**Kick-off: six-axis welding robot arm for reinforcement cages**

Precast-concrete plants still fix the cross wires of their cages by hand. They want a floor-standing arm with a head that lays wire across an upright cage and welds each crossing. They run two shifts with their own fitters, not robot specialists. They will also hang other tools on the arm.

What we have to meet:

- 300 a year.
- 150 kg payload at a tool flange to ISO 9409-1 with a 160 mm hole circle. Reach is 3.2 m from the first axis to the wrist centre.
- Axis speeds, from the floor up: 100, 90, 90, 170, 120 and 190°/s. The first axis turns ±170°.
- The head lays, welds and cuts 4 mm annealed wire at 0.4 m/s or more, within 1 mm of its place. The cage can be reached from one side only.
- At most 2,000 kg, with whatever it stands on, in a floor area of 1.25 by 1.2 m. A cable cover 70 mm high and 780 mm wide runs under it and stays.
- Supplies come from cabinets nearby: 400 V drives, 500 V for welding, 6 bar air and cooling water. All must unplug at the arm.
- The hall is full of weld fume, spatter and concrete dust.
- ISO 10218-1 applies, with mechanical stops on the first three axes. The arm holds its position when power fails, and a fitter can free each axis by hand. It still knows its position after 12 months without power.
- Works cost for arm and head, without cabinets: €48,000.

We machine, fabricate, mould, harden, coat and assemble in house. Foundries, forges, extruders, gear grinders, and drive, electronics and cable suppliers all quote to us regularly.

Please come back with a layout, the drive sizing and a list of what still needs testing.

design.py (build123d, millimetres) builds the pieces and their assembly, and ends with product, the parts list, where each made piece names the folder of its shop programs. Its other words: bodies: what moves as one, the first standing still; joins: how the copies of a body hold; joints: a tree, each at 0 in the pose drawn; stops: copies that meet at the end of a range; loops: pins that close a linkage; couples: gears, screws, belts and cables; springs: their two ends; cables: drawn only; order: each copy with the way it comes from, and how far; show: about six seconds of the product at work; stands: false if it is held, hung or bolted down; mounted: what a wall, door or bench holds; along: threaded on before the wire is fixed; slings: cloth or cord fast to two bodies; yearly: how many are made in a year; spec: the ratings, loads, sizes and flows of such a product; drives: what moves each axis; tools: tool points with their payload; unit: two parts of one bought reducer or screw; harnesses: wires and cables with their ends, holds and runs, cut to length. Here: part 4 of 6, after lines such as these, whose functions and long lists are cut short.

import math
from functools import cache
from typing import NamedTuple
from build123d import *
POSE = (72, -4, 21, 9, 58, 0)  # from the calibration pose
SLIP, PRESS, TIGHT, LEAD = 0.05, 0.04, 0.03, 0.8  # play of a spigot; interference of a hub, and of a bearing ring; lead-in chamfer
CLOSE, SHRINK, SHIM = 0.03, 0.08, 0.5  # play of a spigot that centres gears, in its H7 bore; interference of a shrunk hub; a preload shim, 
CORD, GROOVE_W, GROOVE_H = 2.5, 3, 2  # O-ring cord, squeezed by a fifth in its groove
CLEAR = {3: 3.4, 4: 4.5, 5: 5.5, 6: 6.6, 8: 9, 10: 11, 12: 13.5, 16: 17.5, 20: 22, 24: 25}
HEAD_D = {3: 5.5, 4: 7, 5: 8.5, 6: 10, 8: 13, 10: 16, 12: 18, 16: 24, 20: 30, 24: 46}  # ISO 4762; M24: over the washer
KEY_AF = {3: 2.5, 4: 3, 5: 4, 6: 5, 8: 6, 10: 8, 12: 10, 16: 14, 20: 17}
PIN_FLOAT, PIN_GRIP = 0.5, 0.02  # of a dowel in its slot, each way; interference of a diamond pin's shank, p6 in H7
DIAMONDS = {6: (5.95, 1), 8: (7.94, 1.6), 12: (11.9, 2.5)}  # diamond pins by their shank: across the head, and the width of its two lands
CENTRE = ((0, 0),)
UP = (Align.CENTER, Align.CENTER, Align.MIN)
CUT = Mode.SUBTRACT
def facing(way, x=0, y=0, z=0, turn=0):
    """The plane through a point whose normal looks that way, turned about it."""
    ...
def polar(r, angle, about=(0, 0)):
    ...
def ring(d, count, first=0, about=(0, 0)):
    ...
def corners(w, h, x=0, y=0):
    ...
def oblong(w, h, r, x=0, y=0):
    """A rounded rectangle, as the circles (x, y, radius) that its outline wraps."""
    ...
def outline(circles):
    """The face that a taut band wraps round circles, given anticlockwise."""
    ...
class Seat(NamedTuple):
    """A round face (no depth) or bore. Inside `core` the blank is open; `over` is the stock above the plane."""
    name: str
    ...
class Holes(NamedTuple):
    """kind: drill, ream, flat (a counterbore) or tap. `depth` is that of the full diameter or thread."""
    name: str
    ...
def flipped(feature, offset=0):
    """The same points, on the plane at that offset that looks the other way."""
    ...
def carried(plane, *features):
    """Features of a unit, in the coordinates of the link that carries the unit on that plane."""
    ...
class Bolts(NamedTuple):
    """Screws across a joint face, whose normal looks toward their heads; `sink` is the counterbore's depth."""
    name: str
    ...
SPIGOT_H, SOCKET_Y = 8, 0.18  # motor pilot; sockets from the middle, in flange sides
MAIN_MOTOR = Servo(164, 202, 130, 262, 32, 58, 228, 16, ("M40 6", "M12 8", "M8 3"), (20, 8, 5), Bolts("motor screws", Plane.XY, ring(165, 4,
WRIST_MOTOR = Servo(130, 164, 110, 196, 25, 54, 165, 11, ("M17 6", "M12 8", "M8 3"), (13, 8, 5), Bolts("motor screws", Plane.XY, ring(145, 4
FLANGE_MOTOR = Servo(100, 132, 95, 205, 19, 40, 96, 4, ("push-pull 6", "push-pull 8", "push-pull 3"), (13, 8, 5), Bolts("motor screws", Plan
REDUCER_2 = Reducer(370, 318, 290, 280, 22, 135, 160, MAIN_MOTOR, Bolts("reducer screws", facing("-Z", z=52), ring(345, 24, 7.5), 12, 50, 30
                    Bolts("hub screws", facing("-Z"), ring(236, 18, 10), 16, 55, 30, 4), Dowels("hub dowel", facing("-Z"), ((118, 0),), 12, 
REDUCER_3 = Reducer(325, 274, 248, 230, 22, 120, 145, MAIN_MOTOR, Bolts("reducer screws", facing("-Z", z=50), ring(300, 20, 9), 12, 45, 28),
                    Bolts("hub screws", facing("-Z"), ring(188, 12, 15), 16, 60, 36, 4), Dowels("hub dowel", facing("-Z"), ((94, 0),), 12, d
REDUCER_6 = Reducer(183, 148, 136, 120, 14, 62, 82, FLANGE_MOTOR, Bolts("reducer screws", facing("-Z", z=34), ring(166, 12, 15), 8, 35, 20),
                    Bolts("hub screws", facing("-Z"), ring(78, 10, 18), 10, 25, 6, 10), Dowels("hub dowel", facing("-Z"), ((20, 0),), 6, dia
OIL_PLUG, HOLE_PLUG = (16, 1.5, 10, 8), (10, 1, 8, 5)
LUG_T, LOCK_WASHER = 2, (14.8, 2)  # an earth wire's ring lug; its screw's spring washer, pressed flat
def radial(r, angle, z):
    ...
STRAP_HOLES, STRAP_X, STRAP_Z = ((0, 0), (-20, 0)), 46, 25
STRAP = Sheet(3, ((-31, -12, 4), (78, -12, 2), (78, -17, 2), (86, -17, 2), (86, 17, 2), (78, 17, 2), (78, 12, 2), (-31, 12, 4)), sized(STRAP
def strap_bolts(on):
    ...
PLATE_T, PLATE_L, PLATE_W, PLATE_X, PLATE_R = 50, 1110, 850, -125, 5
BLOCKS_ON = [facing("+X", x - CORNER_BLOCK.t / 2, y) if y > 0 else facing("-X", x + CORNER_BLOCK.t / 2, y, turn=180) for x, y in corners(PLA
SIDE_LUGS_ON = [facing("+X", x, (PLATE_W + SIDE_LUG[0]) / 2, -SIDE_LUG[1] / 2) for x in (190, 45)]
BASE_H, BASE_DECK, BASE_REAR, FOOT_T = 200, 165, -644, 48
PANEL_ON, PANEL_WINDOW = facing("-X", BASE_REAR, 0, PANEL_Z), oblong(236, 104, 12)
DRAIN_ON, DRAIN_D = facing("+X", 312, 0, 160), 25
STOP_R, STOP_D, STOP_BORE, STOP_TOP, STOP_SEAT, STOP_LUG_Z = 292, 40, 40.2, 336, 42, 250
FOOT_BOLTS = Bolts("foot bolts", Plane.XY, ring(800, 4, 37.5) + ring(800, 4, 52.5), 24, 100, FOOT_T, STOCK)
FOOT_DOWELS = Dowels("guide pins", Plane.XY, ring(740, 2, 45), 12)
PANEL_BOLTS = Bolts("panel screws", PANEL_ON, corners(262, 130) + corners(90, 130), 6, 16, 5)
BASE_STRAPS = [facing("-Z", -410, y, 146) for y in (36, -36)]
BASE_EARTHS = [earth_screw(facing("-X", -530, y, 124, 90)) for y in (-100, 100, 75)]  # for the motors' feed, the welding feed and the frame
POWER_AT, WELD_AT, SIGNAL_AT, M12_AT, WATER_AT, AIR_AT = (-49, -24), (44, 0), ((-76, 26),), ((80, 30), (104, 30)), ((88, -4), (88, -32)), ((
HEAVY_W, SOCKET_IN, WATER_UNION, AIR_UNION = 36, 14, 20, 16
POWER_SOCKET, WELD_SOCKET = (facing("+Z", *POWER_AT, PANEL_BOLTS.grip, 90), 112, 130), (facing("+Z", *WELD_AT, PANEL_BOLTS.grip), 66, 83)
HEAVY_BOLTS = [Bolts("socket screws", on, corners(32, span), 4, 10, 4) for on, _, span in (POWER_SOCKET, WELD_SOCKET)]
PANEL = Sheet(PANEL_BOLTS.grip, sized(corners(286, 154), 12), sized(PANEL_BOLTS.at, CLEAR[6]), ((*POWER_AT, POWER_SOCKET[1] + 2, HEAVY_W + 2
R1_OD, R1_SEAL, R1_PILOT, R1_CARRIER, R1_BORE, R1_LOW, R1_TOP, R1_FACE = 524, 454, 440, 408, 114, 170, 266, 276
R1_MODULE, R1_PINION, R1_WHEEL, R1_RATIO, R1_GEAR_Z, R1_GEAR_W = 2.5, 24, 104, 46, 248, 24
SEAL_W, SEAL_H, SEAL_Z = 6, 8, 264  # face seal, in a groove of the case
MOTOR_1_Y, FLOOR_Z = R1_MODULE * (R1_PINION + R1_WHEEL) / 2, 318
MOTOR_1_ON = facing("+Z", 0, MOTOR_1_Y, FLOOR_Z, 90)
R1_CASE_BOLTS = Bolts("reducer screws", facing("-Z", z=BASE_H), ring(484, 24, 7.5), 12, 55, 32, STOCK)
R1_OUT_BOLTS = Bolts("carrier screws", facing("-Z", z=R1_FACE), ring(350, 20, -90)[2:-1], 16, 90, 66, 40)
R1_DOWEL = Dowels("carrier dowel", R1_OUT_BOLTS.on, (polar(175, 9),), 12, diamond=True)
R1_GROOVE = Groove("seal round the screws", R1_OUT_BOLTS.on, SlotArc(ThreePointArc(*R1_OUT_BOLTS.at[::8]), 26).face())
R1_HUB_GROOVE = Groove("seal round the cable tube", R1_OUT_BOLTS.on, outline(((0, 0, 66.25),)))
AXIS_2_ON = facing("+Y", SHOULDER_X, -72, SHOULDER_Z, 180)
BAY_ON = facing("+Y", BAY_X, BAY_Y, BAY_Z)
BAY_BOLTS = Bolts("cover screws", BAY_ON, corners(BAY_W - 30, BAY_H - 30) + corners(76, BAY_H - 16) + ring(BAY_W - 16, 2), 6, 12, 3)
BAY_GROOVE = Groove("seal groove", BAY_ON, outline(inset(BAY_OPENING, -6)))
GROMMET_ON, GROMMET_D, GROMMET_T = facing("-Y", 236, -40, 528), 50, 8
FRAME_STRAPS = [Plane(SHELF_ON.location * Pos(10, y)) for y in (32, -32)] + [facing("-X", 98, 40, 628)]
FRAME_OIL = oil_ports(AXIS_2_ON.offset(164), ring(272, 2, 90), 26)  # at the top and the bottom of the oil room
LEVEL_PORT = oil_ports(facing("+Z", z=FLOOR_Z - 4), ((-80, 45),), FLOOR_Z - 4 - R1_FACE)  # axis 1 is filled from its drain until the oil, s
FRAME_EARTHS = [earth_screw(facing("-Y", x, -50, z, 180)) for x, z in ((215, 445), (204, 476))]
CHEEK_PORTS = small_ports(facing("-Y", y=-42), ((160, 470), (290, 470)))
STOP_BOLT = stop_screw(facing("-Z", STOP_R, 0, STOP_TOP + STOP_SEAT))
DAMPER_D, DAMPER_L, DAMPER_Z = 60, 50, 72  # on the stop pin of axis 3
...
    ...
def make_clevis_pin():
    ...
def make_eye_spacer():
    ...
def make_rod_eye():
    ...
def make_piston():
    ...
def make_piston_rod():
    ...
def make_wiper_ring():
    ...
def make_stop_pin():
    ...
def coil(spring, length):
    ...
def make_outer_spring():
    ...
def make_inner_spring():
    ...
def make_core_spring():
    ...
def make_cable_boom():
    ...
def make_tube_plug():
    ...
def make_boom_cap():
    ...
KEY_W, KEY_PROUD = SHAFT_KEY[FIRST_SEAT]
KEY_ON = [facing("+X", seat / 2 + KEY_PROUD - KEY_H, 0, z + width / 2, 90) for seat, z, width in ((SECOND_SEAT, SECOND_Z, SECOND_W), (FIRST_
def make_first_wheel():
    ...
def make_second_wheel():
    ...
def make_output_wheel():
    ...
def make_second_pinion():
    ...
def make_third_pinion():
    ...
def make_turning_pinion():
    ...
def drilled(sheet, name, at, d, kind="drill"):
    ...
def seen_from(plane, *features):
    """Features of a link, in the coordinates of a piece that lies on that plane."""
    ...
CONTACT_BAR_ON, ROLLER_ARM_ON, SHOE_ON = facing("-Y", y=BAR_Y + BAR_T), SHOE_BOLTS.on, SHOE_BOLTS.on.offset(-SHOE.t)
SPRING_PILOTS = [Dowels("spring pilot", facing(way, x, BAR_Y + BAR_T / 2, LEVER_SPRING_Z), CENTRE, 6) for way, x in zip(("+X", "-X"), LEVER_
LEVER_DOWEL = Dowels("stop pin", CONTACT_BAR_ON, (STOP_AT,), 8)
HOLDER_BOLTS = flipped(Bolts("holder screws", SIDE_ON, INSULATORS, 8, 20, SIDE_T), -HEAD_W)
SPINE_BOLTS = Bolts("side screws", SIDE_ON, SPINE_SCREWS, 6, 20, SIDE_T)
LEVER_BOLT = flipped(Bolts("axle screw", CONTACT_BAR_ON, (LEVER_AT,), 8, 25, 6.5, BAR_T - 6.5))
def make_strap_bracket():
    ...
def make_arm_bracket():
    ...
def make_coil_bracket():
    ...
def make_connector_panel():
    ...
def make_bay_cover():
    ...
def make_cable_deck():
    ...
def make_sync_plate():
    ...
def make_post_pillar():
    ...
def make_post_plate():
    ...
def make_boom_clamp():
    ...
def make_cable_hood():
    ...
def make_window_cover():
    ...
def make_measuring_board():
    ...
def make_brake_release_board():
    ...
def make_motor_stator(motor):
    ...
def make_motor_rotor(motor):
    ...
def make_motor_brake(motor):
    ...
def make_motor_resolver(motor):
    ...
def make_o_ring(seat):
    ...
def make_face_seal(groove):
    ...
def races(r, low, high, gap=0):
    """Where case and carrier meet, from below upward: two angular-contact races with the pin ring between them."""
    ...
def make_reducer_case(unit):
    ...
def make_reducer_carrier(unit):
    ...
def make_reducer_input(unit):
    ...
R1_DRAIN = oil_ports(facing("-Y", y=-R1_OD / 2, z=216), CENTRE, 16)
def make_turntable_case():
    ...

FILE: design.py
def make_turntable_carrier():
    r, well, hub, floor = (R1_CARRIER - SLIP) / 2, tip_radius(R1_MODULE, R1_WHEEL, 0) + 3, R1_BORE / 2 + 9, R1_GEAR_Z - 4
    return lathed(((R1_BORE / 2, R1_LOW), (r, R1_LOW), *races(r, R1_LOW, R1_TOP), *lead_in(r, R1_FACE, -1), (well, R1_FACE), (well, floor), (hub + 8, floor), (hub + 8, R1_GEAR_Z - 0.1), (hub, R1_GEAR_Z - 0.1),
                   (hub, R1_GEAR_Z + R1_GEAR_W + 0.1), (hub + 4, R1_GEAR_Z + R1_GEAR_W + 0.1), (hub + 4, R1_FACE), (R1_BORE / 2, R1_FACE)),
                  *R1_OUT_BOLTS.passage(), R1_DOWEL.above(), Seat("pinion well", facing("+Z", 0, MOTOR_1_Y, R1_FACE), 72, R1_FACE - floor))


def make_centre_gear():
    with BuildPart() as gear:
        turned(sleeve(R1_BORE + 18.1, 2 * tip_radius(R1_MODULE, R1_WHEEL, 0), 0, R1_GEAR_W))
        teeth(R1_MODULE, R1_WHEEL, 0, 0, R1_GEAR_W)
    return gear.part


def make_turntable_seal():
    return lathed(sleeve(R1_SEAL, R1_SEAL + 2 * SEAL_W, SEAL_Z, SEAL_Z + SEAL_H))


# ======== Standard parts
def raceway(size, z):
    bore, outside, _, _, cup = size
    return outside / 2 - 0.1 * (outside - bore) - 0.23 * (cup - z)

def make_taper_cup(size):
    return lathed(((raceway(size, 0) + 0.04, 0), (size[1] / 2, 0, 1), (size[1] / 2, size[4]), (raceway(size, size[4]) + 0.04, size[4])))


def make_taper_cone(size):
    bore, outside, width, cone, cup = size
    rib = bore / 2 + (outside - bore) / 5
    return lathed(((bore / 2, width - cone), (rib - 2, width - cone), (rib - 2, 2), (raceway(size, 2), 2), (raceway(size, cup + 1), cup + 1), (rib, cup + 1), (rib, width), (bore / 2, width, 1)))


def make_tilt_bearing_ring(outer):
    bore, outside, width = TILT_BEARING
    r, edge = (bore + outside) / 4 + (0.04 if outer else 0), (outside if outer else bore) / 2
    return lathed(((edge, 0), (r - 3, 0), (r - 3, 4), (r + 1, width - 4), (r + 1, width), (edge, width, 1)))


def make_lip_seal(size):
    r, outside, width = size[0] / 2, size[1] / 2, size[2]
    return lathed(((r + 1, 0), (outside, 0), (outside, width), (outside - 2, width), (outside - 2, 2), (r + 4, 2), (r + 4, width - 1), (r + 1.5, width - 1), (r, width - 2.5)))


def make_shim(bore, outside):
    return lathed(sleeve(bore + 0.2, outside - 0.2, 0, SHIM))


def make_plastic_bush(size):
    r, outside, length = size[0] / 2, (size[0] + PRESS) / 2 + BUSH_WALL, size[1]
    return lathed(((r, BUSH_WALL - length), (outside - 0.4, BUSH_WALL - length), (outside, 2 - length), (outside, 0), (r + 4, 0), (r + 4, BUSH_WALL), (r, BUSH_WALL)))


def make_contact_ring():
    return lathed(sleeve(AXLE_D + 0.2, CONTACT_RING[0], 0, CONTACT_RING[1]))


def make_thrust_washer():
    return lathed(sleeve(AXLE_D + 0.2, 30, 0, THRUST_T))


def make_damper():
    bore = 0.97 * STOP_D  # it is stretched onto its pin
    return lathed(((bore / 2, 0), (DAMPER_D / 2, 0, 3), (DAMPER_D / 2, DAMPER_L, 3), (bore / 2, DAMPER_L)))


def make_screw_sleeve():
    return lathed(((3.2, -HOOD_WALL), (SLEEVE_D / 2, -HOOD_WALL), (SLEEVE_D / 2, 0), (5.5, 0), (5.5, HOOD_BOLTS.washer), (3.2, HOOD_BOLTS.washer)))


def make_clinch_nut():
    return lathed(((3, -0.9), (CLINCH_D / 2, -0.9), (CLINCH_D / 2, 0), (5.5, 0), (5.5, 4), (3, 4)))


def make_disc_spring():
    return lathed(((8.15, 0), (15.75, DISC_H - 0.8), (15.75, DISC_H), (8.15, 0.8)))


def make_key():
    with BuildPart() as key:
        with BuildSketch():
            SlotOverall(KEY_L, KEY_W)
        extrude(amount=KEY_H)
    return key.part


def make_eye_bearing_ring(outer):
    bore, outside, width = EYE_BEARING
    race = 0.45 * outside
    with BuildPart() as bearing_ring:
        turned(sleeve(bore, outside, -width / 2, width / 2))
        Sphere(race + 0.04 if outer else race, mode=CUT if outer else Mode.INTERSECT)
    return bearing_ring.part


def make_circlip():
    groove, thickness, _ = EYE_CIRCLIP
    with BuildPart() as circlip:
        with BuildSketch():
            Circle(groove / 2)
            with Locations((1.5, 0)):
                Circle(groove / 2 - 5, mode=CUT)
            with Locations((groove / 2, 0)):
                Rectangle(16, 14, mode=CUT)
            with Locations(*(polar(groove / 2 - 3.8, angle) for angle in (-15, 15))):
                Circle(3.5)
                Circle(1.5, mode=CUT)
        extrude(amount=thickness)
    return circlip.part


def make_wrapped_bush_bush():
    lead = WRAPPED_BUSH_CH * math.tan(math.radians(20))
    with BuildPart() as bush:
        Cylinder(WRAPPED_BUSH_OD / 2, WRAPPED_BUSH_L, align=(Align.CENTER, Align.CENTER, Align.MIN))
        chamfer(bush.edges().filter_by(GeomType.CIRCLE), WRAPPED_BUSH_CH, lead, reference=bush.faces().filter_by(GeomType.CYLINDER)[0])
        Cylinder(WRAPPED_BUSH_BORE / 2, 3 * WRAPPED_BUSH_L, mode=Mode.SUBTRACT)
        chamfer(bush.edges().filter_by(GeomType.CIRCLE).filter_by(lambda e: abs(e.radius - WRAPPED_BUSH_BORE / 2) < 0.01), 0.2 * WRAPPED_BUSH_WALL)
        with Locations((0, -WRAPPED_BUSH_OD / 2, 0)):
            Box(0.1 + 0.008 * WRAPPED_BUSH_OD, WRAPPED_BUSH_OD, 3 * WRAPPED_BUSH_L, mode=Mode.SUBTRACT)  # the joint
    return bush.part


def hexagon(across, low, high, mode=Mode.ADD):
    with BuildSketch(Plane.XY.offset(low)) as sketch:
        RegularPolygon(across / 2, 6, major_radius=False)
    extrude(sketch.sketch, high - low, mode=mode)


@cache
def make_screw(m, length):
    head = HEAD_D[m] / 2
    with BuildPart() as screw:
        turned(solid_of(((m / 2 - 0.5, -length), (m / 2, 0.5 - length), (m / 2, 0), (head, 0), (head, 0.9 * m), (head - 0.1 * m, m))))
        hexagon(KEY_AF[m], 0.45 * m, m, CUT)
    return screw.part


def make_foot_bolt():
    with BuildPart() as bolt:
        turned(solid_of((*lead_in(12, -FOOT_BOLTS.length, 1), (12, 0))))
        hexagon(36, 0, 15)
    return bolt.part


def make_earth_screw():
    """Its origin is under the captive spring washer."""
    with BuildPart() as screw:
        turned(sleeve(0, LOCK_WASHER[0], 0, LOCK_WASHER[1]))
        block((DECK_EARTH.m / 2 + 0.2, LOCK_WASHER[0]), (-0.5, 0.5), (0, LOCK_WASHER[1]), CUT)
        with Locations((0, 0, LOCK_WASHER[1])):
            add(make_screw(DECK_EARTH.m, DECK_EARTH.length))
    return screw.part


def make_foot_washer():
    return lathed(sleeve(25, 44, 0, 4))


@cache
def make_dowel(d):
    return lathed(solid_of((*lead_in(d / 2, 0, 1), *lead_in(d / 2, 2 * d, -1))))


@cache
def make_diamond_pin(d):
    """A round shank, and a head that bears on two lands; four flats at 30 degrees relieve it along x."""
    shank, (head, land) = d + PIN_GRIP, DIAMONDS[d]
    slope = math.tan(math.radians(30))
    width = land + slope * math.sqrt(head ** 2 - land ** 2)
    with BuildPart() as pin:
        turned(solid_of((*lead_in(shank / 2, 0, 1), (shank / 2, d), (head / 2, d), *lead_in(head / 2, 2 * d, -1))))
        with BuildSketch(Plane.XY.offset(d)):
            Circle(d)
            Polygon((width / 2, 0), (0, width / 2 / slope), (-width / 2, 0), (0, -width / 2 / slope), mode=CUT)
        extrude(amount=d, mode=CUT)
    return pin.part


def make_taper_plug(size):
    d, _, length, socket = size
    with BuildPart() as plug:
        turned(solid_of((*lead_in(d / 2, -length, 1), (d / 2, 0))))
        hexagon(socket, -length / 2, 0, CUT)
    return plug.part


def make_hose_fitting():
    d, _, length, socket = HOLE_PLUG
    with BuildPart() as fitting:
        turned(((2, -length), (d / 2, -length), (d / 2, 1), (7, 1), (7, FITTING_H, 1), (HOSE_D / 2, FITTING_H), (HOSE_D / 2, 3), (2, 3)))
        hexagon(socket, -length, 3, CUT)
    return fitting.part


def make_lifting_eye():
    with BuildPart() as eye:
        turned(solid_of(((5, -17), (5, 0), (12.5, 0), (12.5, 4), (8, 9))))
        with Locations((0, 0, 23)):
            Torus(17.5, 5, rotation=(90, 0, 0))
    return eye.part


def make_buffer(size):
    d, height, m, length = size
    return lathed(solid_of(((m / 2, -length), (m / 2, 0), (d / 2, 0), (d / 2, height, 4))))


def make_drain_cap():
    return lathed(solid_of(((DRAIN_D / 2 - 1, -14), (DRAIN_D / 2 + 0.5, -10), (DRAIN_D / 2 + 0.5, -3), (DRAIN_D / 2, -2), (DRAIN_D / 2, 0), (20, 0), (20, 6, 4))))


def make_grommet():
    r, bore = GROMMET_D / 2, 12
    return lathed(((bore, -GROMMET_T - 3, 1), (r + 2, -GROMMET_T - 3, 2), (r + 2, -GROMMET_T), (r, -GROMMET_T), (r, 0), (r + 6, 0), (r + 6, 4, 3), (bore, 4, 1)))


def make_heavy_socket(size):
    _, length, span = size
    bolts = HEAVY_BOLTS[0]._replace(on=Plane.XY, at=corners(32, span))
    with BuildPart() as socket:
        block((-HEAVY_W / 2, HEAVY_W / 2), (-length / 2, length / 2), (-SOCKET_IN - PANEL.t, 0))
        pad(oblong(44, span + 10, 4), Plane.XY, bolts.grip, draft=0)
        pad(oblong(43, length + 7, 5), Plane.XY, 28, 1, 0)
        pad(oblong(HEAVY_W, length, 3), Plane.XY.offset(14), 14, draft=0, mode=CUT)
        machine(bolts.clearance())
    return socket.part


def make_feedthrough(m):
    with BuildPart() as socket:
        turned(solid_of(((m / 2, -SOCKET_IN - PANEL.t), (m / 2, m), (m / 2 - 2, m), (m / 2 - 2, 8))))
        hexagon(m + 2, 0, 5)
    return socket.part


def make_union(m):
    with BuildPart() as union:
        add(make_feedthrough(m))
        Hole(m / 5)
    return union.part


def make_standoff():
    with BuildPart() as standoff:
        hexagon(5.5, 0, STANDOFF_H)
        turned(sleeve(0, 3, -BAY_COVER.t, 0))
        turned(sleeve(0, 3, STANDOFF_H - 9, STANDOFF_H), mode=CUT)
    return standoff.part


def make_release_button():
    with BuildPart() as button:
        turned(solid_of(((5, -STANDOFF_H), (5, -8), (8.5, -8), (8.5, 0), (BUTTON_M / 2, 0), (BUTTON_M / 2, BUTTON_NECK), (4.5, BUTTON_NECK), (4.5, BUTTON_NECK + 3, 2))))
        with Locations((0, 0, -STANDOFF_H - 4)), Locations(*ring(BUTTON_PINS, 2)):
            Cylinder(PIN_HOLE / 2 - 0.1, 4, align=UP)
    return button.part


def make_button_guard():
    return lathed(((BUTTON_M / 2, BAY_COVER.t), (10, BAY_COVER.t), (10, GUARD_H, 0.5), (8, GUARD_H, 0.5), (8, BUTTON_NECK), (BUTTON_M / 2, BUTTON_NECK)))


def make_battery():
    with BuildPart() as battery:
        pad(oblong(*BATTERY[:2], 4), Plane.XY, BATTERY[2], 3, 0)
        pad(oblong(14, 78, 4), Plane.XY, BATTERY_BOLTS.grip, draft=0)
        machine(BATTERY_BOLTS._replace(on=Plane.XY, at=ring(68, 2, 90)).clearance())
    return battery.part


# ======== Bought units of the head
def both_sides(bolts, apart):
    return [bolts, flipped(bolts, -apart)]


TRANSFORMER_BOLTS = both_sides(Bolts("transformer screws", SIDE_ON, TRANSFORMER_SCREWS, 8, 20, SIDE_T), HEAD_W)
PAD_BOLTS = [Bolts("pad screws", on, LINK_FOOT, 8, 20, grip) for on, grip in ((LINK_ON, LINK.t), (SHUNT_ON, SHUNT_T))]
SHUNT_BOLTS = Bolts("shunt screws", facing("-Y", y=BAR_Y), SHUNT_SCREWS, 8, 20, SHUNT_T)
TRANSFORMER_THREADS = [b.tapped() for b in (*TRANSFORMER_BOLTS, *PAD_BOLTS, GUIDE_BOLTS)]
INSULATOR_THREADS = both_sides(Holes("inserts", facing("+Z", z=INSULATOR_H), CENTRE, 8, 12, "tap", True), INSULATOR_H)
SENSOR_SOCKET_ON = facing("-X", -SENSOR_D / 2 - 10, 0, -ADAPTER_T - SENSOR_T / 2)


def nipple(on, d, height):
    turned(solid_of(((d / 2, -height - 2), (d / 2, 0), (d / 2 - 2, 0), (d / 2 - 2, -3))), on)


def make_force_sensor():
    top, low, r, pilot = -ADAPTER_T, -ADAPTER_T - SENSOR_T, SENSOR_D / 2, (SENSOR_PILOT - SLIP) / 2
    with BuildPart() as sensor:
        turned(solid_of(((pilot, low - 3), (pilot, low), (49, low), (49, low + 2), (r, low + 2, 2), (r, top - 12), (r - 2, top - 11), (r, top - 10), (r, top), (pilot, top), (pilot, top + 3))))
        nipple(SENSOR_SOCKET_ON, 16, 10)
        machine(*SENSOR_BOLTS.passage(), COUPLING_BOLTS.tapped(), SENSOR_DOWEL.above(), COUPLING_DOWEL.below(),
                *(Holes("case screws", radial(r, angle, (top + low) / 2), CENTRE, 8, 3, "flat") for angle in range(30, 360, 60)))
    return sensor.part


def make_transformer():
    (rear, front), (low, top), half = TRANSFORMER_X, TRANSFORMER_Z, PRIMARY_FACE / 2
    with BuildPart() as transformer:
        extrude(polygon(((PRIMARY_X + half, low), (front, low, 4), (front, top, 4), (rear, top, 4), (rear, low + PRIMARY_FACE, 4), (PRIMARY_X - half, low + PRIMARY_FACE)), SIDE_ON), -HEAD_W)
        block((rear, 52), (-HEAD_W, HEAD_W), (top - 8, top), CUT)
        pad(oblong(WELD_SOCKET[1] + 7, 43, 5), PRIMARY_ON, PRIMARY_H, draft=0)
        pad(oblong(WELD_SOCKET[1], HEAVY_W, 3), PRIMARY_ON.offset(PRIMARY_H - 2), 2, draft=0, mode=CUT)
        for at in WATER_PORTS:
            nipple(facing("-Z", *at, low - 14), 18, 14)
        for on in COOLING_ON:
            nipple(on, 14, 12)
        machine(*TRANSFORMER_THREADS)
    return transformer.part


def make_shunt():
    with BuildPart() as shunt:
        with BuildSketch(Plane.XY.offset(LINK_Z)):
            with BuildLine():
                FilletPolyline(*SHUNT_WAY, radius=12)
                offset(amount=SHUNT_T / 2)
            make_face()
        extrude(amount=LINK_W / 2, both=True)
        block((0, SHUNT_WAY[-1][0]), (0, PAD_Y), (0, 2 * LINK_Z), Mode.INTERSECT)
        machine(PAD_BOLTS[1].clearance(), SHUNT_BOLTS.clearance())
    return shunt.part


def make_insulator():
    r = INSULATOR_D / 2
    return lathed(solid_of(((r - 2, 0), (r, 8), (r, INSULATOR_H - 8), (r - 2, INSULATOR_H))), *INSULATOR_THREADS)


# ======== Wire feeder and shear
FEEDER_BOLTS, TAIL_BOLTS = (both_sides(Bolts("side screws", SIDE_ON, at, 6, 20, SIDE_T), HEAD_W) for at in (FEEDER_SCREWS, TAIL_SCREWS))
FEEDER_DECK_HOLES = seen_from(FEEDER_ON, *(b.tapped() for b in FEEDER_BOLTS), FEED_MOTOR_BOLTS.clearance(), INLET_BOLTS.clearance(),
                              *(b.tapped(FEEDER_DECK.t) for b in (STRAIGHTENER_BOLTS, PINCH_PIVOT_BOLT)), PINCH_DOWEL.below())
TAIL_HOLES = seen_from(TAIL_ON, *(b.tapped() for b in TAIL_BOLTS), *carried(CYLINDER_ON, CYLINDER_BOLTS.clearance()))
INLET_ON, INLET_MOUTH = facing("+Z", INLET_X, WIRE_Y, FEEDER_ON.origin.Z - INLET[2]), facing("-X", INLET_X - INLET[0] / 2, WIRE_Y, WIRE_Z)
INLET_HOLES = seen_from(INLET_ON, INLET_BOLTS.tapped(), Holes("wire way", INLET_MOUTH, CENTRE, WIRE_D + 1, INLET[0], through=True), Holes("funnel", INLET_MOUTH, CENTRE, 11, 2))
STRAIGHTENER_HOLES = seen_from(STRAIGHTENER_ON, STRAIGHTENER_BOLTS.clearance(), ROLL_BOLTS.tapped(CARRIER_T), PINCH_PILOTS[0].below())
PINCH_ARM_HOLES = [drilled(PINCH_ARM, "pivot", (PINCH_PIVOT,), ROLL_BORE, "ream"), drilled(PINCH_ARM, "stop", ((PINCH_X + PINCH_PLAY / 2, PINCH_AT[1] + PINCH_STOP),), PINCH_DOWEL.d + PINCH_PLAY),
                   *seen_from(PINCH_ARM_ON, PINCH_ROLL_BOLT.tapped(CARRIER_T), PINCH_PILOTS[1].below())]
GUIDE_ROLL = ((ROLL_BORE / 2, 0), *lead_in(ROLL_D / 2, 0, 1), *lead_in(ROLL_D / 2, ROLL_W, -1), (ROLL_BORE / 2, ROLL_W))
ROLL_SLEEVE = ((CLEAR[5] / 2, 0), *lead_in((ROLL_BORE - RUN) / 2, 0, 1), ((ROLL_BORE - RUN) / 2, SLEEVE_L), (7, SLEEVE_L), (7, SLEEVE_L + SLEEVE_FLANGE), (CLEAR[5] / 2, SLEEVE_L + SLEEVE_FLANGE))
FEED_ROLL_L = ROLL_W + FEED_HUB[1]
FEED_ROLL = solid_of((*lead_in(FEED_D / 2, 0, 1), *lead_in(FEED_D / 2, ROLL_W, -1), (FEED_HUB[0] / 2, ROLL_W), *lead_in(FEED_HUB[0] / 2, FEED_ROLL_L, -1)))
SET_SCREW_ON = facing("-Y", 0, -FEED_FLAT - SET_SCREW[2], ROLL_W + FEED_HUB[1] / 2)
FEED_ROLL_HOLES = [Holes("bore", facing("+Z", z=FEED_ROLL_L), CENTRE, FEED_SHAFT, FEED_ROLL_L, "ream", True),
                   Holes("set screw", SET_SCREW_ON.offset(0.5), CENTRE, SET_SCREW[0], SET_SCREW[2] + 1, "tap", True)]
DIE_L = BAR_T + SHEAR_T + 2 * RUN
SHEAR_DIE = solid_of((*lead_in((DIE_D - SLIP) / 2, 0, 1), ((DIE_D - SLIP) / 2, DIE_L), (10, DIE_L), *lead_in(10, DIE_L + 2.5, -1)))
DIE_ON = Plane(DIE_HOLDER_ON.location * Pos(*SHEAR_AT))
DIE_HOLES = [Holes(name, facing("-X", -DIE_D / 2, 0, BAR_Y - y), CENTRE, d, depth, through=depth == DIE_D)
             for name, y, d, depth in (("wire way", WIRE_Y, DIE_HOLE, DIE_D), ("funnel", WIRE_Y, 6.5, 1.5), ("die screw", DIE_BOLT.on.origin.Y, 6.2, DIE_D))]
DIE_HOLDER_HOLES = [drilled(DIE_HOLDER, "insulator screws", SHEAR_INSULATORS, CLEAR[8]), *seen_from(DIE_HOLDER_ON, DIE_BOLT.clearance()._replace(d=6.2)),
                    drilled(DIE_HOLDER, "die", (SHEAR_AT,), DIE_D, "ream"), *seen_from(DIE_HOLDER_ON, DIE_BOLT.tapped(DIE_BOLT.grip).from_behind())]
# The lever as it stands midway in its swing. Its cutting hole lies on the wire's way when the rod is in, and a slot clears the wire on the feed side
CUTTING_HOLE = Holes("cutting hole", radial(SHEAR_EYE, -SHEAR_SWING, SHEAR_Y + SHEAR_T / 2 - WIRE_Y), CENTRE, DIE_HOLE, SHEAR_EYE - DIE_D / 2 + 1, through=True)
WIRE_SLOT, WIRE_SLOT_ON = (13, 5, SHEAR_EYE - 4), facing("-X", -4, 0, CUTTING_HOLE.on.origin.Z)  # length, width, depth; its floor
FEED_SOCKET_ON = facing("-Y", FEED_AT[0], FEED_AT[1] - FEED_MOTOR_D / 2 - 12, -186)
PISTON_FACE, PISTON_L = CYLINDER_CAP - CYLINDER_NOSE - CYLINDER_L, CYLINDER_L - 2 * CYLINDER_CAP - SHEAR_STROKE


def make_feeder_deck():
    return folded(FEEDER_DECK, *FEEDER_DECK_HOLES)


def make_tail_plate():
    with BuildPart() as tail:
        Box(*TAIL, align=UP)
        machine(*TAIL_HOLES)
    return tail.part


def make_wire_inlet():
    with BuildPart() as inlet:
        Box(*INLET, align=UP)
        machine(*INLET_HOLES)
    return inlet.part


def make_straightener_plate():
    return folded(STRAIGHTENER, *STRAIGHTENER_HOLES)


def make_pressure_arm():
    return folded(PINCH_ARM, *PINCH_ARM_HOLES)


def make_pressure_spring():
    return coil(PINCH_SPRING, PINCH_SPRING_X[1] - PINCH_SPRING_X[0])


def make_guide_roll():
    with BuildPart() as roll:
        turned(GUIDE_ROLL)
        with Locations((0, 0, ROLL_W / 2)):
            Torus(ROLL_REACH, WIRE_D / 2, mode=CUT)
    return roll.part


def make_roll_sleeve():
    return lathed(ROLL_SLEEVE)


def make_feed_roll():
    """Its rim is knurled and hardened."""
    return lathed(FEED_ROLL, *FEED_ROLL_HOLES)


def make_shear_die():
    return lathed(SHEAR_DIE, *DIE_HOLES)


def make_die_holder():
    return folded(DIE_HOLDER, *DIE_HOLDER_HOLES)


def shear_lever_outline():
    rise = math.hypot(SHEAR_ARM, SHEAR_BACK) - SHEAR_ARM
    with BuildSketch() as sketch:
        add(outline(((0, 0, SHEAR_EYE), (*polar(SHEAR_ARM + rise, SHEAR_MIDWAY), FORK_PIN + 0.5))))
        with Locations(polar(SHEAR_ARM + rise / 2, SHEAR_MIDWAY)):
            SlotCenterToCenter(rise + 1, FORK_PIN + RUN, rotation=SHEAR_MIDWAY, mode=CUT)
    return sketch.sketch


def make_shear_lever():
    with BuildPart() as lever:
        extrude(shear_lever_outline(), SHEAR_T)
        Hole(DIE_D / 2)
        machine(CUTTING_HOLE)
        with BuildSketch(WIRE_SLOT_ON):
            SlotOverall(*WIRE_SLOT[:2])
        extrude(amount=SHEAR_EYE, mode=CUT)
    return lever.part


def make_feed_motor_case():
    on, r = Plane(FEEDER_TOP.location * Pos(*FEED_AT)), FEED_MOTOR_D / 2
    with BuildPart() as case:
        turned(solid_of(((FEED_SHAFT / 2 + SLIP, 20), (FEED_SHAFT / 2 + SLIP, -2), (FEED_PILOT / 2, -2), (FEED_PILOT / 2, 0), (r, 0), (r, 38), (r - 1, 39), (r, 40), (r, FEED_MOTOR_L, 2))), on)
        nipple(FEED_SOCKET_ON, 16, 12)
        machine(FEED_MOTOR_BOLTS.tapped())
    return case.part


def make_feed_motor_shaft():
    r = (FEED_SHAFT - CLOSE) / 2
    with BuildPart() as shaft:
        turned(solid_of((*lead_in(r, -FEED_SHAFT_L, 1), (r, 20 - RUN))))
        block((-r, r), (-FEED_FLAT, -FEED_SHAFT), (-FEED_SHAFT_L, -8), CUT)
    return shaft.part


def make_shear_cylinder():
    rod = CYLINDER_ROD / 2 + SLIP
    with BuildPart() as barrel:
        pad(oblong(CYLINDER_W, CYLINDER_W, 5), Plane.XY, CYLINDER_L, draft=0)
        turned(solid_of(((CYLINDER_BORE / 2, CYLINDER_CAP), (CYLINDER_BORE / 2, CYLINDER_L - CYLINDER_CAP), (rod, CYLINDER_L - CYLINDER_CAP), (rod, CYLINDER_L))), mode=CUT)
        for on in AIR_PORTS:
            nipple(on, 14, 14)
        machine(CYLINDER_BOLTS.tapped())
    return barrel.part


def make_shear_rod():
    piston, rod, (thread, _, length) = CYLINDER_BORE / 2 - SLIP, CYLINDER_ROD / 2, FORK_THREAD
    return lathed(solid_of(((piston, PISTON_FACE), (piston, PISTON_FACE + PISTON_L), (rod, PISTON_FACE + PISTON_L), (rod, 0), (thread / 2, 0), (thread / 2, length))))


def make_rod_fork():
    half, gap = FORK_W / 2, SHEAR_T / 2 + RUN
    with BuildPart() as fork:
        turned(sleeve(0, FORK_W - 2, 0, 15))
        block((-half, half), (-half, half), (15, FORK_L + 12))
        block((-gap, gap), (-half, half), (FORK_L - 20, FORK_L + 12), CUT)
        turned(sleeve(0, FORK_THREAD[0], 0, FORK_L - 20), mode=CUT)
        turned(sleeve(0, FORK_PIN, -half, half), FORK_DOWEL.on, CUT)
    return fork.part


# ======== Where the copies stand
def spot(place, x=0, y=0, z=0):
    return [round(v, 3) for v in (place * Pos(x, y, z)).position]


def way(place, x=0, y=0, z=1):
    return [round(v, 7) for v in ((place * Pos(x, y, z)).position - place.position).normalized()]


def meshed(turn, count, toward, mate):
    """How a gear of `mate` teeth is turned, which stands in that direction from one of `count` teeth."""
    return toward + 180 + 180 / mate - (turn - toward) * count / mate


class Train(NamedTuple):
    case: Location
    output: Location
    shafts: list
    motor: Location
    rotor: Location


def train(case, ways, angle, sockets):
    centres, turn, shafts = gear_centres(*ways), -angle, []
    for centre, toward, (_, pinion, wheel) in zip(centres, ways, STAGES[::-1]):
        turn = meshed(turn, wheel, toward, pinion)
        shafts.append(case * Pos(*centre) * Rot(0, 0, turn))
    return Train(case, case * Rot(0, 0, -angle), shafts[:2], case * gear_motor(centres, sockets).location, case * gear_motor(centres, -turn).location)


TRAINS = [train(ELBOW * TRAIN_4_ON.location, TRAIN_4_WAYS, POSE[3], SOCKETS_4), train(WRIST * TRAIN_5_ON.location, TRAIN_5_WAYS, POSE[4], SOCKETS_5)]
CASE_2, CASE_3, CASE_6 = FRAME * AXIS_2_ON.location, ELBOW * AXIS_3_ON.location, TILT * AXIS_6_ON.location
HUB_2, HUB_3, HUB_6 = LOWER * HUB_2_ON.location, LOWER * HUB_3_ON.location, TOOL * AXIS_6_ON.location

MOTORS = [FRAME * MOTOR_1_ON.location, CASE_2 * Pos(0, 0, REDUCER_2.motor_z), CASE_3 * Pos(0, 0, REDUCER_3.motor_z), *(t.motor for t in TRAINS), CASE_6 * Pos(0, 0, REDUCER_6.motor_z)]
MOTOR_SIZES = [MAIN_MOTOR] * 3 + [WRIST_MOTOR] * 2 + [FLANGE_MOTOR]
PINION_BEARINGS = [shaft * end for t in TRAINS for shaft in t.shafts for end in (Pos(0, 0, GEAR_LOW - SMALL_TAPER[2]), Pos(0, 0, GEAR_HIGH + SMALL_TAPER[2]) * Rot(180, 0, 0))]
CABLE_SIDE, PANEL_AT, BAY = WRIST * CABLE_SIDE_ON.location, BASE * PANEL_ON.location, FRAME * BAY_ON.location
IDLE_SIDE = TILT * CABLE_SIDE_ON.location
INWARD, BOOM_TIP = Rot(180, 0, 0), BOOM * Pos(0, 0, BOOM_L)
AXLES = [HEAD * facing("+Y", ROLLER_AT[0], BAR_T - BAR_Y, ROLLER_AT[1]).location, HEAD * CONTACT_BAR_ON.location * Pos(*LEVER_AT)]
FEED_MOTOR, FEED = HEAD * FEEDER_TOP.location * Pos(*FEED_AT), HEAD * Pos(*FEED_AT, WIRE_Z - ROLL_W / 2)
SLEEVES = [HEAD * bolts.on.location * Pos(*at) for bolts in (ROLL_BOLTS, PINCH_ROLL_BOLT, PINCH_PIVOT_BOLT) for at in bolts.at]
FORK, SHEAR = HEAD * FORK_ON.location, HEAD * DIE_ON.offset(BAR_T + RUN).location * Rot(0, 0, SHEAR_SWING)
STOP_PINS = [link * screw.on.location for link, screw in ((FRAME, STOP_BOLT), (ELBOW, STOP_3_BOLT))]
STRAPS = [(body, link * on.location) for body, link, planes in (("base", BASE, BASE_STRAPS), ("frame", FRAME, FRAME_STRAPS), ("arm housing", ELBOW, DECK_STRAPS),
                                                                ("forearm", WRIST, WRIST_STRAPS), ("tool", HEAD, [HEAD_STRAP])) for on in planes]
ARM_BRACKETS = [*(LOWER * on.location for on in ARM_STRAPS), FORE * FORE_STRAP.location]


def in_ports(*groups):
    return [(body, link * ports.on.location * Pos(*at)) for body, link, ports in groups for at in ports.at]


OIL_PLUGS = in_ports(("base", BASE, R1_DRAIN), ("frame", FRAME, LEVEL_PORT), ("frame", FRAME, FRAME_OIL), ("arm housing", ELBOW, HOUSING_OIL),
                     ("arm housing", TRAINS[0].case, COVER_4_OIL), ("forearm", TRAINS[1].case, COVER_5_OIL))
HOLE_PLUGS = in_ports(("frame", FRAME, CHEEK_PORTS), ("forearm", TRAINS[1].case, FLOOR_PORTS), ("forearm", CABLE_SIDE, FLOOR_PORTS), ("tool", HEAD, ARM_CROSS), ("contact bar", HEAD, BAR_CROSS))
HOSE_FITTINGS = in_ports(("tool", HEAD, ARM_WATER), ("contact bar", HEAD, BAR_WATER), ("forearm", FORE, PURGE_PORT))

# The O-rings between the joint faces of the oil rooms, the boards' bay and the wrist: body, place and groove
FACE_SEALS = {"Carrier O-ring": ("frame", FRAME, R1_GROOVE), "Carrier hub O-ring": ("frame", FRAME, R1_HUB_GROOVE), "Hatch O-ring": ("arm housing", ELBOW, HATCH_GROOVE),
              "Gear cover O-ring": ("arm housing", TRAINS[0].case, COVER_4_GROOVE), "Spindle O-ring": ("forearm", TRAINS[0].output, WHEEL_GROOVE),
              "Wrist cover O-ring": ("forearm", TRAINS[1].case, COVER_5_GROOVE), "Trunnion O-ring": ("tilt body", TRAINS[1].output, TRUNNION_GROOVE),
              "Bay O-ring": ("frame", FRAME, BAY_GROOVE), "Cable cover O-ring": ("forearm", CABLE_SIDE, CABLE_COVER_GROOVE), "Motor cap O-ring": ("tilt body", TILT * CAP_BOLTS.on.location, CAP_GROOVE)}

# A link's earth screw takes the wire that comes from the supply's side, its bond screw the one that goes on to the next link
EARTHS = {name: (body, link, screw) for body, link, screws, names in (
    ("base", BASE, BASE_EARTHS, ("motor earth", "base earth", "base bond")), ("frame", FRAME, FRAME_EARTHS, ("frame earth", "frame bond")),
    ("lower arm", LOWER, ARM_EARTHS, ("arm earth", "arm bond")), ("arm housing", ELBOW, [DECK_EARTH], ["deck earth"])) for name, screw in zip(names, screws)}

# Every screwed or dowelled joint: its body, the place of its coordinates, and its pattern
FASTENINGS = {
    "guide pins": ("base", BASE, FOOT_DOWELS), "panel": ("base", BASE, PANEL_BOLTS), "case 1": ("base", BASE, R1_CASE_BOLTS),
    "power socket": ("base", PANEL_AT, HEAVY_BOLTS[0]), "weld socket": ("base", PANEL_AT, HEAVY_BOLTS[1]), **EARTHS,
    "stop 1": ("frame", FRAME, STOP_BOLT), "stop 3": ("arm housing", ELBOW, STOP_3_BOLT),
    "hub 1": ("frame", FRAME, R1_OUT_BOLTS), "dowel 1": ("frame", FRAME, R1_DOWEL), "case 2": ("frame", CASE_2, REDUCER_2.case),
    "bay": ("frame", FRAME, BAY_BOLTS), "boards": ("frame", BAY, BOARD_BOLTS), "battery": ("frame", BAY, BATTERY_BOLTS),
    "hub 2": ("lower arm", HUB_2, REDUCER_2.output), "dowel 2": ("lower arm", HUB_2, REDUCER_2.dowel), "hub 3": ("lower arm", HUB_3, REDUCER_3.output), "dowel 3": ("lower arm", HUB_3, REDUCER_3.dowel),
    "clevis pin": ("lower arm", LOWER * EYE_PIN_ON.location, EYE_PIN_BOLTS), "eye sleeve": ("lower arm", LOWER * EYE_PIN_ON.location, EYE_BOLT),
    "lid": ("balancer", BALANCER, LID_BOLTS), "wiper": ("balancer", BALANCER, WIPER_BOLTS), "piston": ("piston rod", ROD, PISTON_BOLT),
    "case 3": ("arm housing", CASE_3, REDUCER_3.case), "cover 4": ("arm housing", TRAINS[0].case, COVER_4_BOLTS), "cover dowels 4": ("arm housing", TRAINS[0].case, COVER_4_DOWELS),
    "deck": ("arm housing", ELBOW, DECK_BOLTS), "hood": ("arm housing", ELBOW, HOOD_BOLTS), "post": ("arm housing", POST, POST_BOLTS), "boom": ("arm housing", POST, BOOM_BOLTS),
    "wheel 4": ("forearm", TRAINS[0].output, WHEEL_BOLTS), "wheel dowel 4": ("forearm", TRAINS[0].output, WHEEL_DOWEL), "window": ("forearm", FORE, WINDOW_BOLTS),
    "sync plate": ("forearm", WRIST * SYNC_ON.location, SYNC_BOLTS), "cover 5": ("forearm", TRAINS[1].case, COVER_5_BOLTS), "cover dowels 5": ("forearm", TRAINS[1].case, COVER_5_DOWELS), "cable cover": ("forearm", CABLE_SIDE, CABLE_COVER_BOLTS),
    "wheel 5": ("tilt body", TRAINS[1].output, DRIVEN_BOLTS), "wheel dowel 5": ("tilt body", TRAINS[1].output, WHEEL_DOWEL), "trunnion dowel": ("tilt body", TRAINS[1].output, TRUNNION_DOWEL),
    "idle trunnion": ("tilt body", IDLE_SIDE, IDLE_BOLTS), "coil bracket": ("tilt body", IDLE_SIDE, COIL_BOLTS), "tilt sync plate": ("tilt body", TILT * TILT_SYNC_ON.location, SYNC_BOLTS),
    "cap": ("tilt body", TILT, CAP_BOLTS), "case 6": ("tilt body", CASE_6, REDUCER_6.case),
    "hub 6": ("tool", HUB_6, REDUCER_6.output), "dowel 6": ("tool", HUB_6, REDUCER_6.dowel), "adapter": ("tool", HEAD, ADAPTER_BOLTS), "adapter dowel": ("tool", HEAD, ADAPTER_DOWEL),
    "sensor": ("tool", HEAD, SENSOR_BOLTS), "coupling": ("tool", HEAD, COUPLING_BOLTS), "guide": ("tool", HEAD, GUIDE_BOLTS), "guide clamp": ("tool", HEAD * GUIDE_BOLTS.on.location, GUIDE_CLAMP),
    "abutment": ("tool", HEAD, ABUTMENT_BOLTS), "lever stop": ("tool", HEAD, LEVER_DOWEL), "holder": ("tool", HEAD, HOLDER_BOLTS), "shoe": ("tool", HEAD, SHOE_BOLTS), "shunt": ("contact bar", HEAD, SHUNT_BOLTS),
    "sensor dowel": ("tool", HEAD, SENSOR_DOWEL), "coupling dowel": ("tool", HEAD, flipped(COUPLING_DOWEL)), "boom cap": ("arm housing", BOOM_TIP, BOOM_CAP_BOLT),
    "insulators": ("tool", HEAD, Bolts("insulator screws", SIDE_ON, INSULATORS, 8, 16, SIDE_T)), "arm": ("tool", HEAD, flipped(Bolts("arm screws", ROLLER_ARM_ON, INSULATORS, 8, 25, BAR_T), BAR_T)),
    "link": ("tool", HEAD, Bolts("link screws", facing("-Y", y=-BAR_Y), LINK_SCREWS, 8, 20, LINK.t)),
    **{f"motor {k + 1}": (body, MOTORS[k], MOTOR_SIZES[k].bolts) for k, body in enumerate(("frame", "frame", "arm housing", "arm housing", "forearm", "tilt body"))},
    **{f"spine dowel {k}": ("tool", HEAD, SPINE_DOWELS._replace(at=(at,), diamond=k == 2)) for k, at in enumerate(SPINE_DOWELS.at, 1)},
    **{f"trunnion {k}": ("balancer", BALANCER * on.location, PIVOT_BOLT) for k, on in enumerate(PIVOT_ON, 1)},
    **{f"{name} {k}": ("forearm", FORE, pattern) for name, patterns in (("flange", FORE_BOLTS), ("flange dowel", FORE_DOWELS)) for k, pattern in enumerate(patterns, 1)},
    **{f"strap {k}": (body, place, strap_bolts(Plane.XY)) for k, (body, place) in enumerate(STRAPS, 1)},
    **{f"arm strap {k}": ("lower arm", LOWER * on.location, ARM_STRAP_BOLTS) for k, on in enumerate(ARM_STRAPS, 1)}, "arm strap 5": ("forearm", ARM_BRACKETS[4], FORE_STRAP_BOLTS),
    **{f"spring pilot {k + 1}": (body, HEAD, SPRING_PILOTS[k]) for k, body in enumerate(("tool", "contact bar"))},
    "axle 1": ("tool", AXLES[0], Bolts("axle screw", facing("-Z"), CENTRE, 8, 35, BAR_T)), "axle 2": ("tool", HEAD, LEVER_BOLT),
    "feed motor": ("tool", HEAD, FEED_MOTOR_BOLTS), "inlet": ("tool", HEAD, INLET_BOLTS), "straightener": ("tool", HEAD, STRAIGHTENER_BOLTS), "rolls": ("tool", HEAD, ROLL_BOLTS),
    "pinch roll": ("pressure arm", HEAD, PINCH_ROLL_BOLT), "pinch pivot": ("tool", HEAD, PINCH_PIVOT_BOLT), "pinch stop": ("tool", HEAD, PINCH_DOWEL),
    "pinch pilot 1": ("tool", HEAD, PINCH_PILOTS[0]), "pinch pilot 2": ("pressure arm", HEAD, PINCH_PILOTS[1]),
    "die": ("tool", HEAD, DIE_BOLT), "cylinder": ("tool", HEAD * CYLINDER_ON.location, CYLINDER_BOLTS), "fork pin": ("shear rod", HEAD * FORK_ON.location, FORK_DOWEL),
    "die holder": ("tool", HEAD, Bolts("holder screws", DIE_HOLDER_ON, SHEAR_INSULATORS, 8, 25, BAR_T)),
    "shear insulators": ("tool", HEAD, flipped(Bolts("insulator screws", SIDE_ON, SHEAR_INSULATORS, 8, 16, SIDE_T), -HEAD_W)),
    **{f"{name} {k}": ("tool", HEAD, pattern) for name, patterns in (
        ("spine", both_sides(SPINE_BOLTS, HEAD_W)), ("transformer", TRANSFORMER_BOLTS), ("feeder", FEEDER_BOLTS), ("tail", TAIL_BOLTS), ("pad", PAD_BOLTS),
        ("guard", both_sides(FEED_GUARD_BOLTS, HEAD_W + 2 * SIDE_T))) for k, pattern in enumerate(patterns, 1)},
}


def fastener(pattern):
    if pattern.name == "earth screw":
        return "Earth screw"
    return f"Screw M{pattern.m}x{pattern.length}" if isinstance(pattern, Bolts) else f"{'Diamond pin' if pattern.diamond else 'Dowel'} {pattern.d}x{2 * pattern.d}"


def standing_pin(pattern, at):
    """A diamond pin is relieved toward the middle of its joint."""
    pin = Rot(0, 0, math.degrees(math.atan2(at[1], at[0]))) * make_diamond_pin(pattern.d) if pattern.diamond else make_dowel(pattern.d)
    return Pos(*at, -pattern.d) * pin


def fasteners(name):
    """All copies of one size of screw or dowel, in the order of FASTENINGS."""
    return [place * p.on.location * (Pos(*at, p.grip + p.washer) * make_screw(p.m, p.length) if isinstance(p, Bolts) else standing_pin(p, at))
            for _, place, p in FASTENINGS.values() if fastener(p) == name for at in p.at]


def under_heads(*joints):
    return [place * p.on.location * Pos(*at, p.grip) for _, place, p in map(FASTENINGS.get, joints) for at in p.at]


def in_groove(name):
    _, place, groove = FACE_SEALS[name]
    return place * groove.on.offset(CORD / 2 - GROOVE_H).location * make_face_seal(groove)


def at_each(places, piece):
    return [place * piece for place in places]


def on_panel(points, piece):
    return [PANEL_AT * Pos(*at, PANEL.t) * piece for at in points]


if __name__ == "__main__":
    assembly = Compound(children=[
        BASE * Pos(0, 0, -PLATE_T) * make_mounting_plate(),  # Mounting plate-1
        *at_each([BASE * on.location for on in BLOCKS_ON], make_corner_block()),  # Corner block
        *at_each([BASE * on.location for on in SIDE_LUGS_ON], make_side_lug()),  # Side lug
        BASE * make_base(),  # Base-1
        *at_each([BASE * Pos(*at, FOOT_T) for at in FOOT_BOLTS.at], make_foot_washer()),  # Foot washer
        *at_each([BASE * Pos(*at, FOOT_T + 4) for at in FOOT_BOLTS.at], make_foot_bolt()),  # Foot bolt
        BASE * DRAIN_ON.location * make_drain_cap(),  # Drain cap-1
        PANEL_AT * make_connector_panel(),  # Connector panel-1
        PANEL_AT * POWER_SOCKET[0].location * make_heavy_socket(POWER_SOCKET),  # Power socket-1
        PANEL_AT * WELD_SOCKET[0].location * make_heavy_socket(WELD_SOCKET),  # Weld socket-1
        *on_panel(SIGNAL_AT, make_feedthrough(25)),  # Signal socket
        *on_panel(M12_AT, make_feedthrough(16)),  # Tool socket
        *on_panel(WATER_AT, make_union(WATER_UNION)),  # Water union
        *on_panel(AIR_AT, make_union(AIR_UNION)),  # Air union
        BASE * make_turntable_case(),  # Reducer 1 case-1
        FRAME * make_turntable_carrier(),  # Reducer 1 carrier-1
        FRAME * Pos(0, 0, R1_GEAR_Z) * Rot(0, 0, meshed(90, R1_PINION, -90, R1_WHEEL)) * make_centre_gear(),  # Reducer 1 input-1
        BASE * make_turntable_seal(),  # Turntable seal-1
        MOTORS[0] * Pos(0, 0, R1_GEAR_Z - FLOOR_Z) * make_turning_pinion(),  # Turning pinion-1
        FRAME * Pos(0, 0, R1_FACE) * make_base_cable_tube(),  # Base cable tube-1
        FRAME * make_frame(),  # Frame-1
        *at_each(STOP_PINS, make_stop_pin()),  # Stop pin
        STOP_PINS[1] * Pos(0, 0, DAMPER_Z) * make_damper(),  # Damper-1
        FRAME * GROMMET_ON.location * make_grommet(),  # Grommet-1
        BAY * make_bay_cover(),  # Bay cover-1
        *at_each([BAY * Pos(*at) * INWARD for at in STANDOFFS], make_standoff()),  # Standoff
        *at_each([BAY * Pos(*at) for at in BUTTONS_AT], make_release_button()),  # Release button
        *at_each([BAY * Pos(*at) for at in BUTTONS_AT], make_button_guard()),  # Button guard
        BAY * Pos(*MEASURING_AT, -STANDOFF_H) * INWARD * make_measuring_board(),  # Measuring board-1
        BAY * Pos(*RELEASE_AT, -STANDOFF_H) * INWARD * make_brake_release_board(),  # Brake release board-1
        BAY * Pos(*BATTERY_AT) * INWARD * make_battery(),  # Battery-1
        *at_each(MOTORS[:3], make_motor_stator(MAIN_MOTOR)),  # Main motor stator
        *at_each(MOTORS[:3], make_motor_rotor(MAIN_MOTOR)),  # Main motor rotor
        *at_each(MOTORS[:3], make_motor_brake(MAIN_MOTOR)),  # Main motor brake
        *at_each(MOTORS[:3], make_motor_resolver(MAIN_MOTOR)),  # Main motor resolver
        *at_each([place * Pos(0, 0, -SPIGOT_H / 2) for place in MOTORS[:3]], make_o_ring(MAIN_MOTOR.spigot)),  # Main motor O-ring
        *at_each(MOTORS[3:5], make_motor_stator(WRIST_MOTOR)),  # Wrist motor stator
        *at_each([t.rotor for t in TRAINS], make_motor_rotor(WRIST_MOTOR)),  # Wrist motor rotor
        *at_each(MOTORS[3:5], make_motor_brake(WRIST_MOTOR)),  # Wrist motor brake
        *at_each(MOTORS[3:5], make_motor_resolver(WRIST_MOTOR)),  # Wrist motor resolver

        *at_each([place * Pos(0, 0, -SPIGOT_H / 2) for place in MOTORS[3:5]], make_o_ring(WRIST_MOTOR.spigot)),  # Wrist motor O-ring
        MOTORS[5] * make_motor_stator(FLANGE_MOTOR),  # Flange motor stator-1
        MOTORS[5] * make_motor_rotor(FLANGE_MOTOR),  # Flange motor rotor-1
        MOTORS[5] * make_motor_brake(FLANGE_MOTOR),  # Flange motor brake-1
        MOTORS[5] * make_motor_resolver(FLANGE_MOTOR),  # Flange motor resolver-1
        MOTORS[5] * Pos(0, 0, -SPIGOT_H / 2) * make_o_ring(FLANGE_MOTOR.spigot),  # Flange motor O-ring-1
        CASE_2 * make_reducer_case(REDUCER_2),  # Reducer 2 case-1
        HUB_2 * make_reducer_carrier(REDUCER_2),  # Reducer 2 carrier-1
        CASE_2 * make_reducer_input(REDUCER_2),  # Reducer 2 input-1
        CASE_2 * Pos(0, 0, REDUCER_2.seat + 6) * make_o_ring(REDUCER_2.pilot),  # Reducer 2 O-ring-1
        LOWER * make_lower_arm(),  # Lower arm-1
        LOWER * BUFFER_ON.location * make_buffer(BUFFER),  # Buffer-1
        LOWER * STOP_BUFFER_ON.location * make_buffer(STOP_BUFFER),  # Stop buffer-1
        FRAME * LEDGE_ON.location * make_buffer(LEDGE_BUFFER),  # Ledge buffer-1
        *at_each(ARM_BRACKETS, make_arm_bracket()),  # Arm bracket
        *at_each([place * Pos(*at, STRAP.t) for place in ARM_BRACKETS for at in STRAP_HOLES], make_clinch_nut()),  # Clinch nut
        LOWER * EYE_PIN_ON.location * make_clevis_pin(),  # Clevis pin-1
        LOWER * EYE_PIN_ON.location * make_eye_spacer(),  # Eye spacer-1
        EYE * Rot(0, 90, 0) * make_rod_eye(),  # Rod eye-1
        EYE * facing("-Y").location * make_eye_bearing_ring(True),  # Eye bearing outer ring-1
        EYE * facing("-Y").location * make_eye_bearing_ring(False),  # Eye bearing inner ring-1
        EYE * facing("-Y").offset(EYE_BEARING[2] / 2).location * make_circlip(),  # Circlip-1
        BALANCER * make_balancer_can(),  # Balancer can-1
        BALANCER * LID_BOLTS.on.location * make_balancer_lid(),  # Balancer lid-1
        BALANCER * WIPER_BOLTS.on.location * make_wiper_ring(),  # Wiper ring-1
        BALANCER * WIPER_BOLTS.on.offset(WIPER_T - WIPER_SEAL[2]).location * make_lip_seal(WIPER_SEAL),  # Rod wiper-1
        BALANCER * LIFT_ON.location * make_lifting_eye(),  # Lifting eye-1
        *at_each([BALANCER * on.location for on in PIVOT_ON], make_balancer_trunnion()),  # Balancer trunnion
        *at_each([FRAME * on.offset(-WRAPPED_BUSH_L).location for on in EAR_ON] + [BALANCER * facing("+X", x).location for x in (GUIDE_X, CAN_NOSE - WRAPPED_BUSH_L)], make_wrapped_bush_bush()),  # Bush
        ROD * make_piston_rod(),  # Piston rod-1
        ROD * make_piston(),  # Piston-1
        ROD * Pos(0, 0, SPRING_SEAT) * make_outer_spring(),  # Outer spring-1
        ROD * Pos(0, 0, SPRING_SEAT) * make_inner_spring(),  # Inner spring-1
        ROD * Pos(0, 0, SPRING_SEAT) * make_core_spring(),  # Core spring-1
        CASE_3 * make_reducer_case(REDUCER_3),  # Reducer 3 case-1
        HUB_3 * make_reducer_carrier(REDUCER_3),  # Reducer 3 carrier-1
        CASE_3 * make_reducer_input(REDUCER_3),  # Reducer 3 input-1
        CASE_3 * Pos(0, 0, REDUCER_3.seat + 6) * make_o_ring(REDUCER_3.pilot),  # Reducer 3 O-ring-1
        ELBOW * make_arm_housing(),  # Arm housing-1
        TRAINS[0].case * make_gear_cover(),  # Gear cover-1
        ELBOW * DECK_ON.location * make_cable_deck(),  # Cable deck-1
        ELBOW * HOOD_ON.location * make_cable_hood(),  # Cable hood-1
        *at_each([POST * Pos(*at) for at in PILLARS], make_post_pillar()),  # Post pillar
        *at_each([POST * Pos(0, 0, z) for z in (PILLAR_H, BOOM_Z + CLAMP_H / 2)], make_post_plate()),  # Post plate
        *at_each([POST * facing("+X", x - BOOM_CLAMP.t / 2, 0, BOOM_Z).location for x, _ in PILLARS[:2]], make_boom_clamp()),  # Boom clamp
        POST * Pos(0, 0, PILLAR_H + BOOM_BOLTS.grip) * Rot(0, 0, -30) * make_lifting_eye(),  # Guide eye-1
        BOOM * make_cable_boom(),  # Cable boom-1
        BOOM * make_tube_plug(),  # Tube plug-1
        BOOM_TIP * make_boom_cap(),  # Boom cap-1
        *at_each([place for _, place in STRAPS], make_strap_bracket()),  # Strap bracket
        *at_each([place for _, place in OIL_PLUGS], make_taper_plug(OIL_PLUG)),  # Oil plug
        *at_each([place for _, place in HOLE_PLUGS], make_taper_plug(HOLE_PLUG)),  # Hole plug
        *at_each([t.output for t in TRAINS], make_output_wheel()),  # Output wheel
        *at_each([t.shafts[0] for t in TRAINS], make_third_pinion()),  # Third pinion
        *at_each([t.shafts[0] * Pos(0, 0, SECOND_Z) for t in TRAINS], make_second_wheel()),  # Second wheel
        *at_each([t.shafts[1] for t in TRAINS], make_second_pinion()),  # Second pinion
        *at_each([t.shafts[1] * Pos(0, 0, FIRST_Z) for t in TRAINS], make_first_wheel()),  # First wheel
        *at_each([shaft * on.location for t in TRAINS for shaft, on in zip(t.shafts, KEY_ON)], make_key()),  # Key
        *at_each(PINION_BEARINGS, make_taper_cup(SMALL_TAPER)),  # Pinion bearing cup
        *at_each(PINION_BEARINGS, make_taper_cone(SMALL_TAPER)),  # Pinion bearing cone
        *at_each([place * INWARD for place in PINION_BEARINGS[1::2]], make_shim(37, SMALL_TAPER[1])),  # Pinion shim
        *at_each([TRAINS[0].case * INWARD, *(WRIST * on.offset(GEAR_FLOOR).location for on, _ in CHEEKS)], make_shim(REAR_TAPER[0], 132)),  # Bearing shim
        TRAINS[0].case * Pos(0, 0, -REAR_TAPER[2] - SHIM) * make_taper_cup(REAR_TAPER),  # Rear bearing cup-1
        TRAINS[0].case * Pos(0, 0, -REAR_TAPER[2] - SHIM) * make_taper_cone(REAR_TAPER),  # Rear bearing cone-1
        FORE * facing("+X", FRONT_BEARING_X).location * make_taper_cup(FRONT_TAPER),  # Front bearing cup-1
        FORE * facing("+X", FRONT_BEARING_X).location * make_taper_cone(FRONT_TAPER),  # Front bearing cone-1
        FORE * facing("-X", HOUSING_NOSE - 1).location * make_lip_seal(FRONT_SEAL),  # Front seal-1
        TRAINS[0].case * Pos(0, 0, GEAR_JOINT + REAR_SEAL[2] + 1) * INWARD * make_lip_seal(REAR_SEAL),  # Rear seal-1
        FORE * ALONG_X.location * make_spindle(),  # Spindle-1
        TRAINS[0].output * make_forearm_cable_tube(),  # Forearm cable tube-1
        FORE * make_forearm_tube(),  # Forearm tube-1
        FORE * Pos(WINDOW_X, 0, 0) * make_window_cover(),  # Window cover-1
        FORE * make_arm_extension(),  # Arm extension-1
        WRIST * make_wrist_housing(),  # Wrist housing-1
        TRAINS[1].case * make_wrist_cover(),  # Wrist cover-1
        CABLE_SIDE * make_cable_cover(),  # Cable cover-1
        *at_each([WRIST * SYNC_ON.location, TILT * TILT_SYNC_ON.location], make_sync_plate()),  # Sync plate
        *at_each([WRIST * on.offset(GEAR_FLOOR - TILT_BEARING[2]).location for on, _ in CHEEKS], make_tilt_bearing_ring(True)),  # Tilt bearing outer ring
        *at_each([WRIST * on.offset(GEAR_FLOOR - TILT_BEARING[2]).location for on, _ in CHEEKS], make_tilt_bearing_ring(False)),  # Tilt bearing inner ring
        *at_each([WRIST * on.offset(CHEEK_IN).location for on, _ in CHEEKS], make_lip_seal(TILT_SEAL)),  # Tilt seal
        *at_each([TILT * on.location for on, _ in CHEEKS], make_tilt_trunnion()),  # Tilt trunnion
        TILT * make_tilt_body(),  # Tilt body-1
        IDLE_SIDE * COIL_ON.location * make_coil_bracket(),  # Coil bracket-1
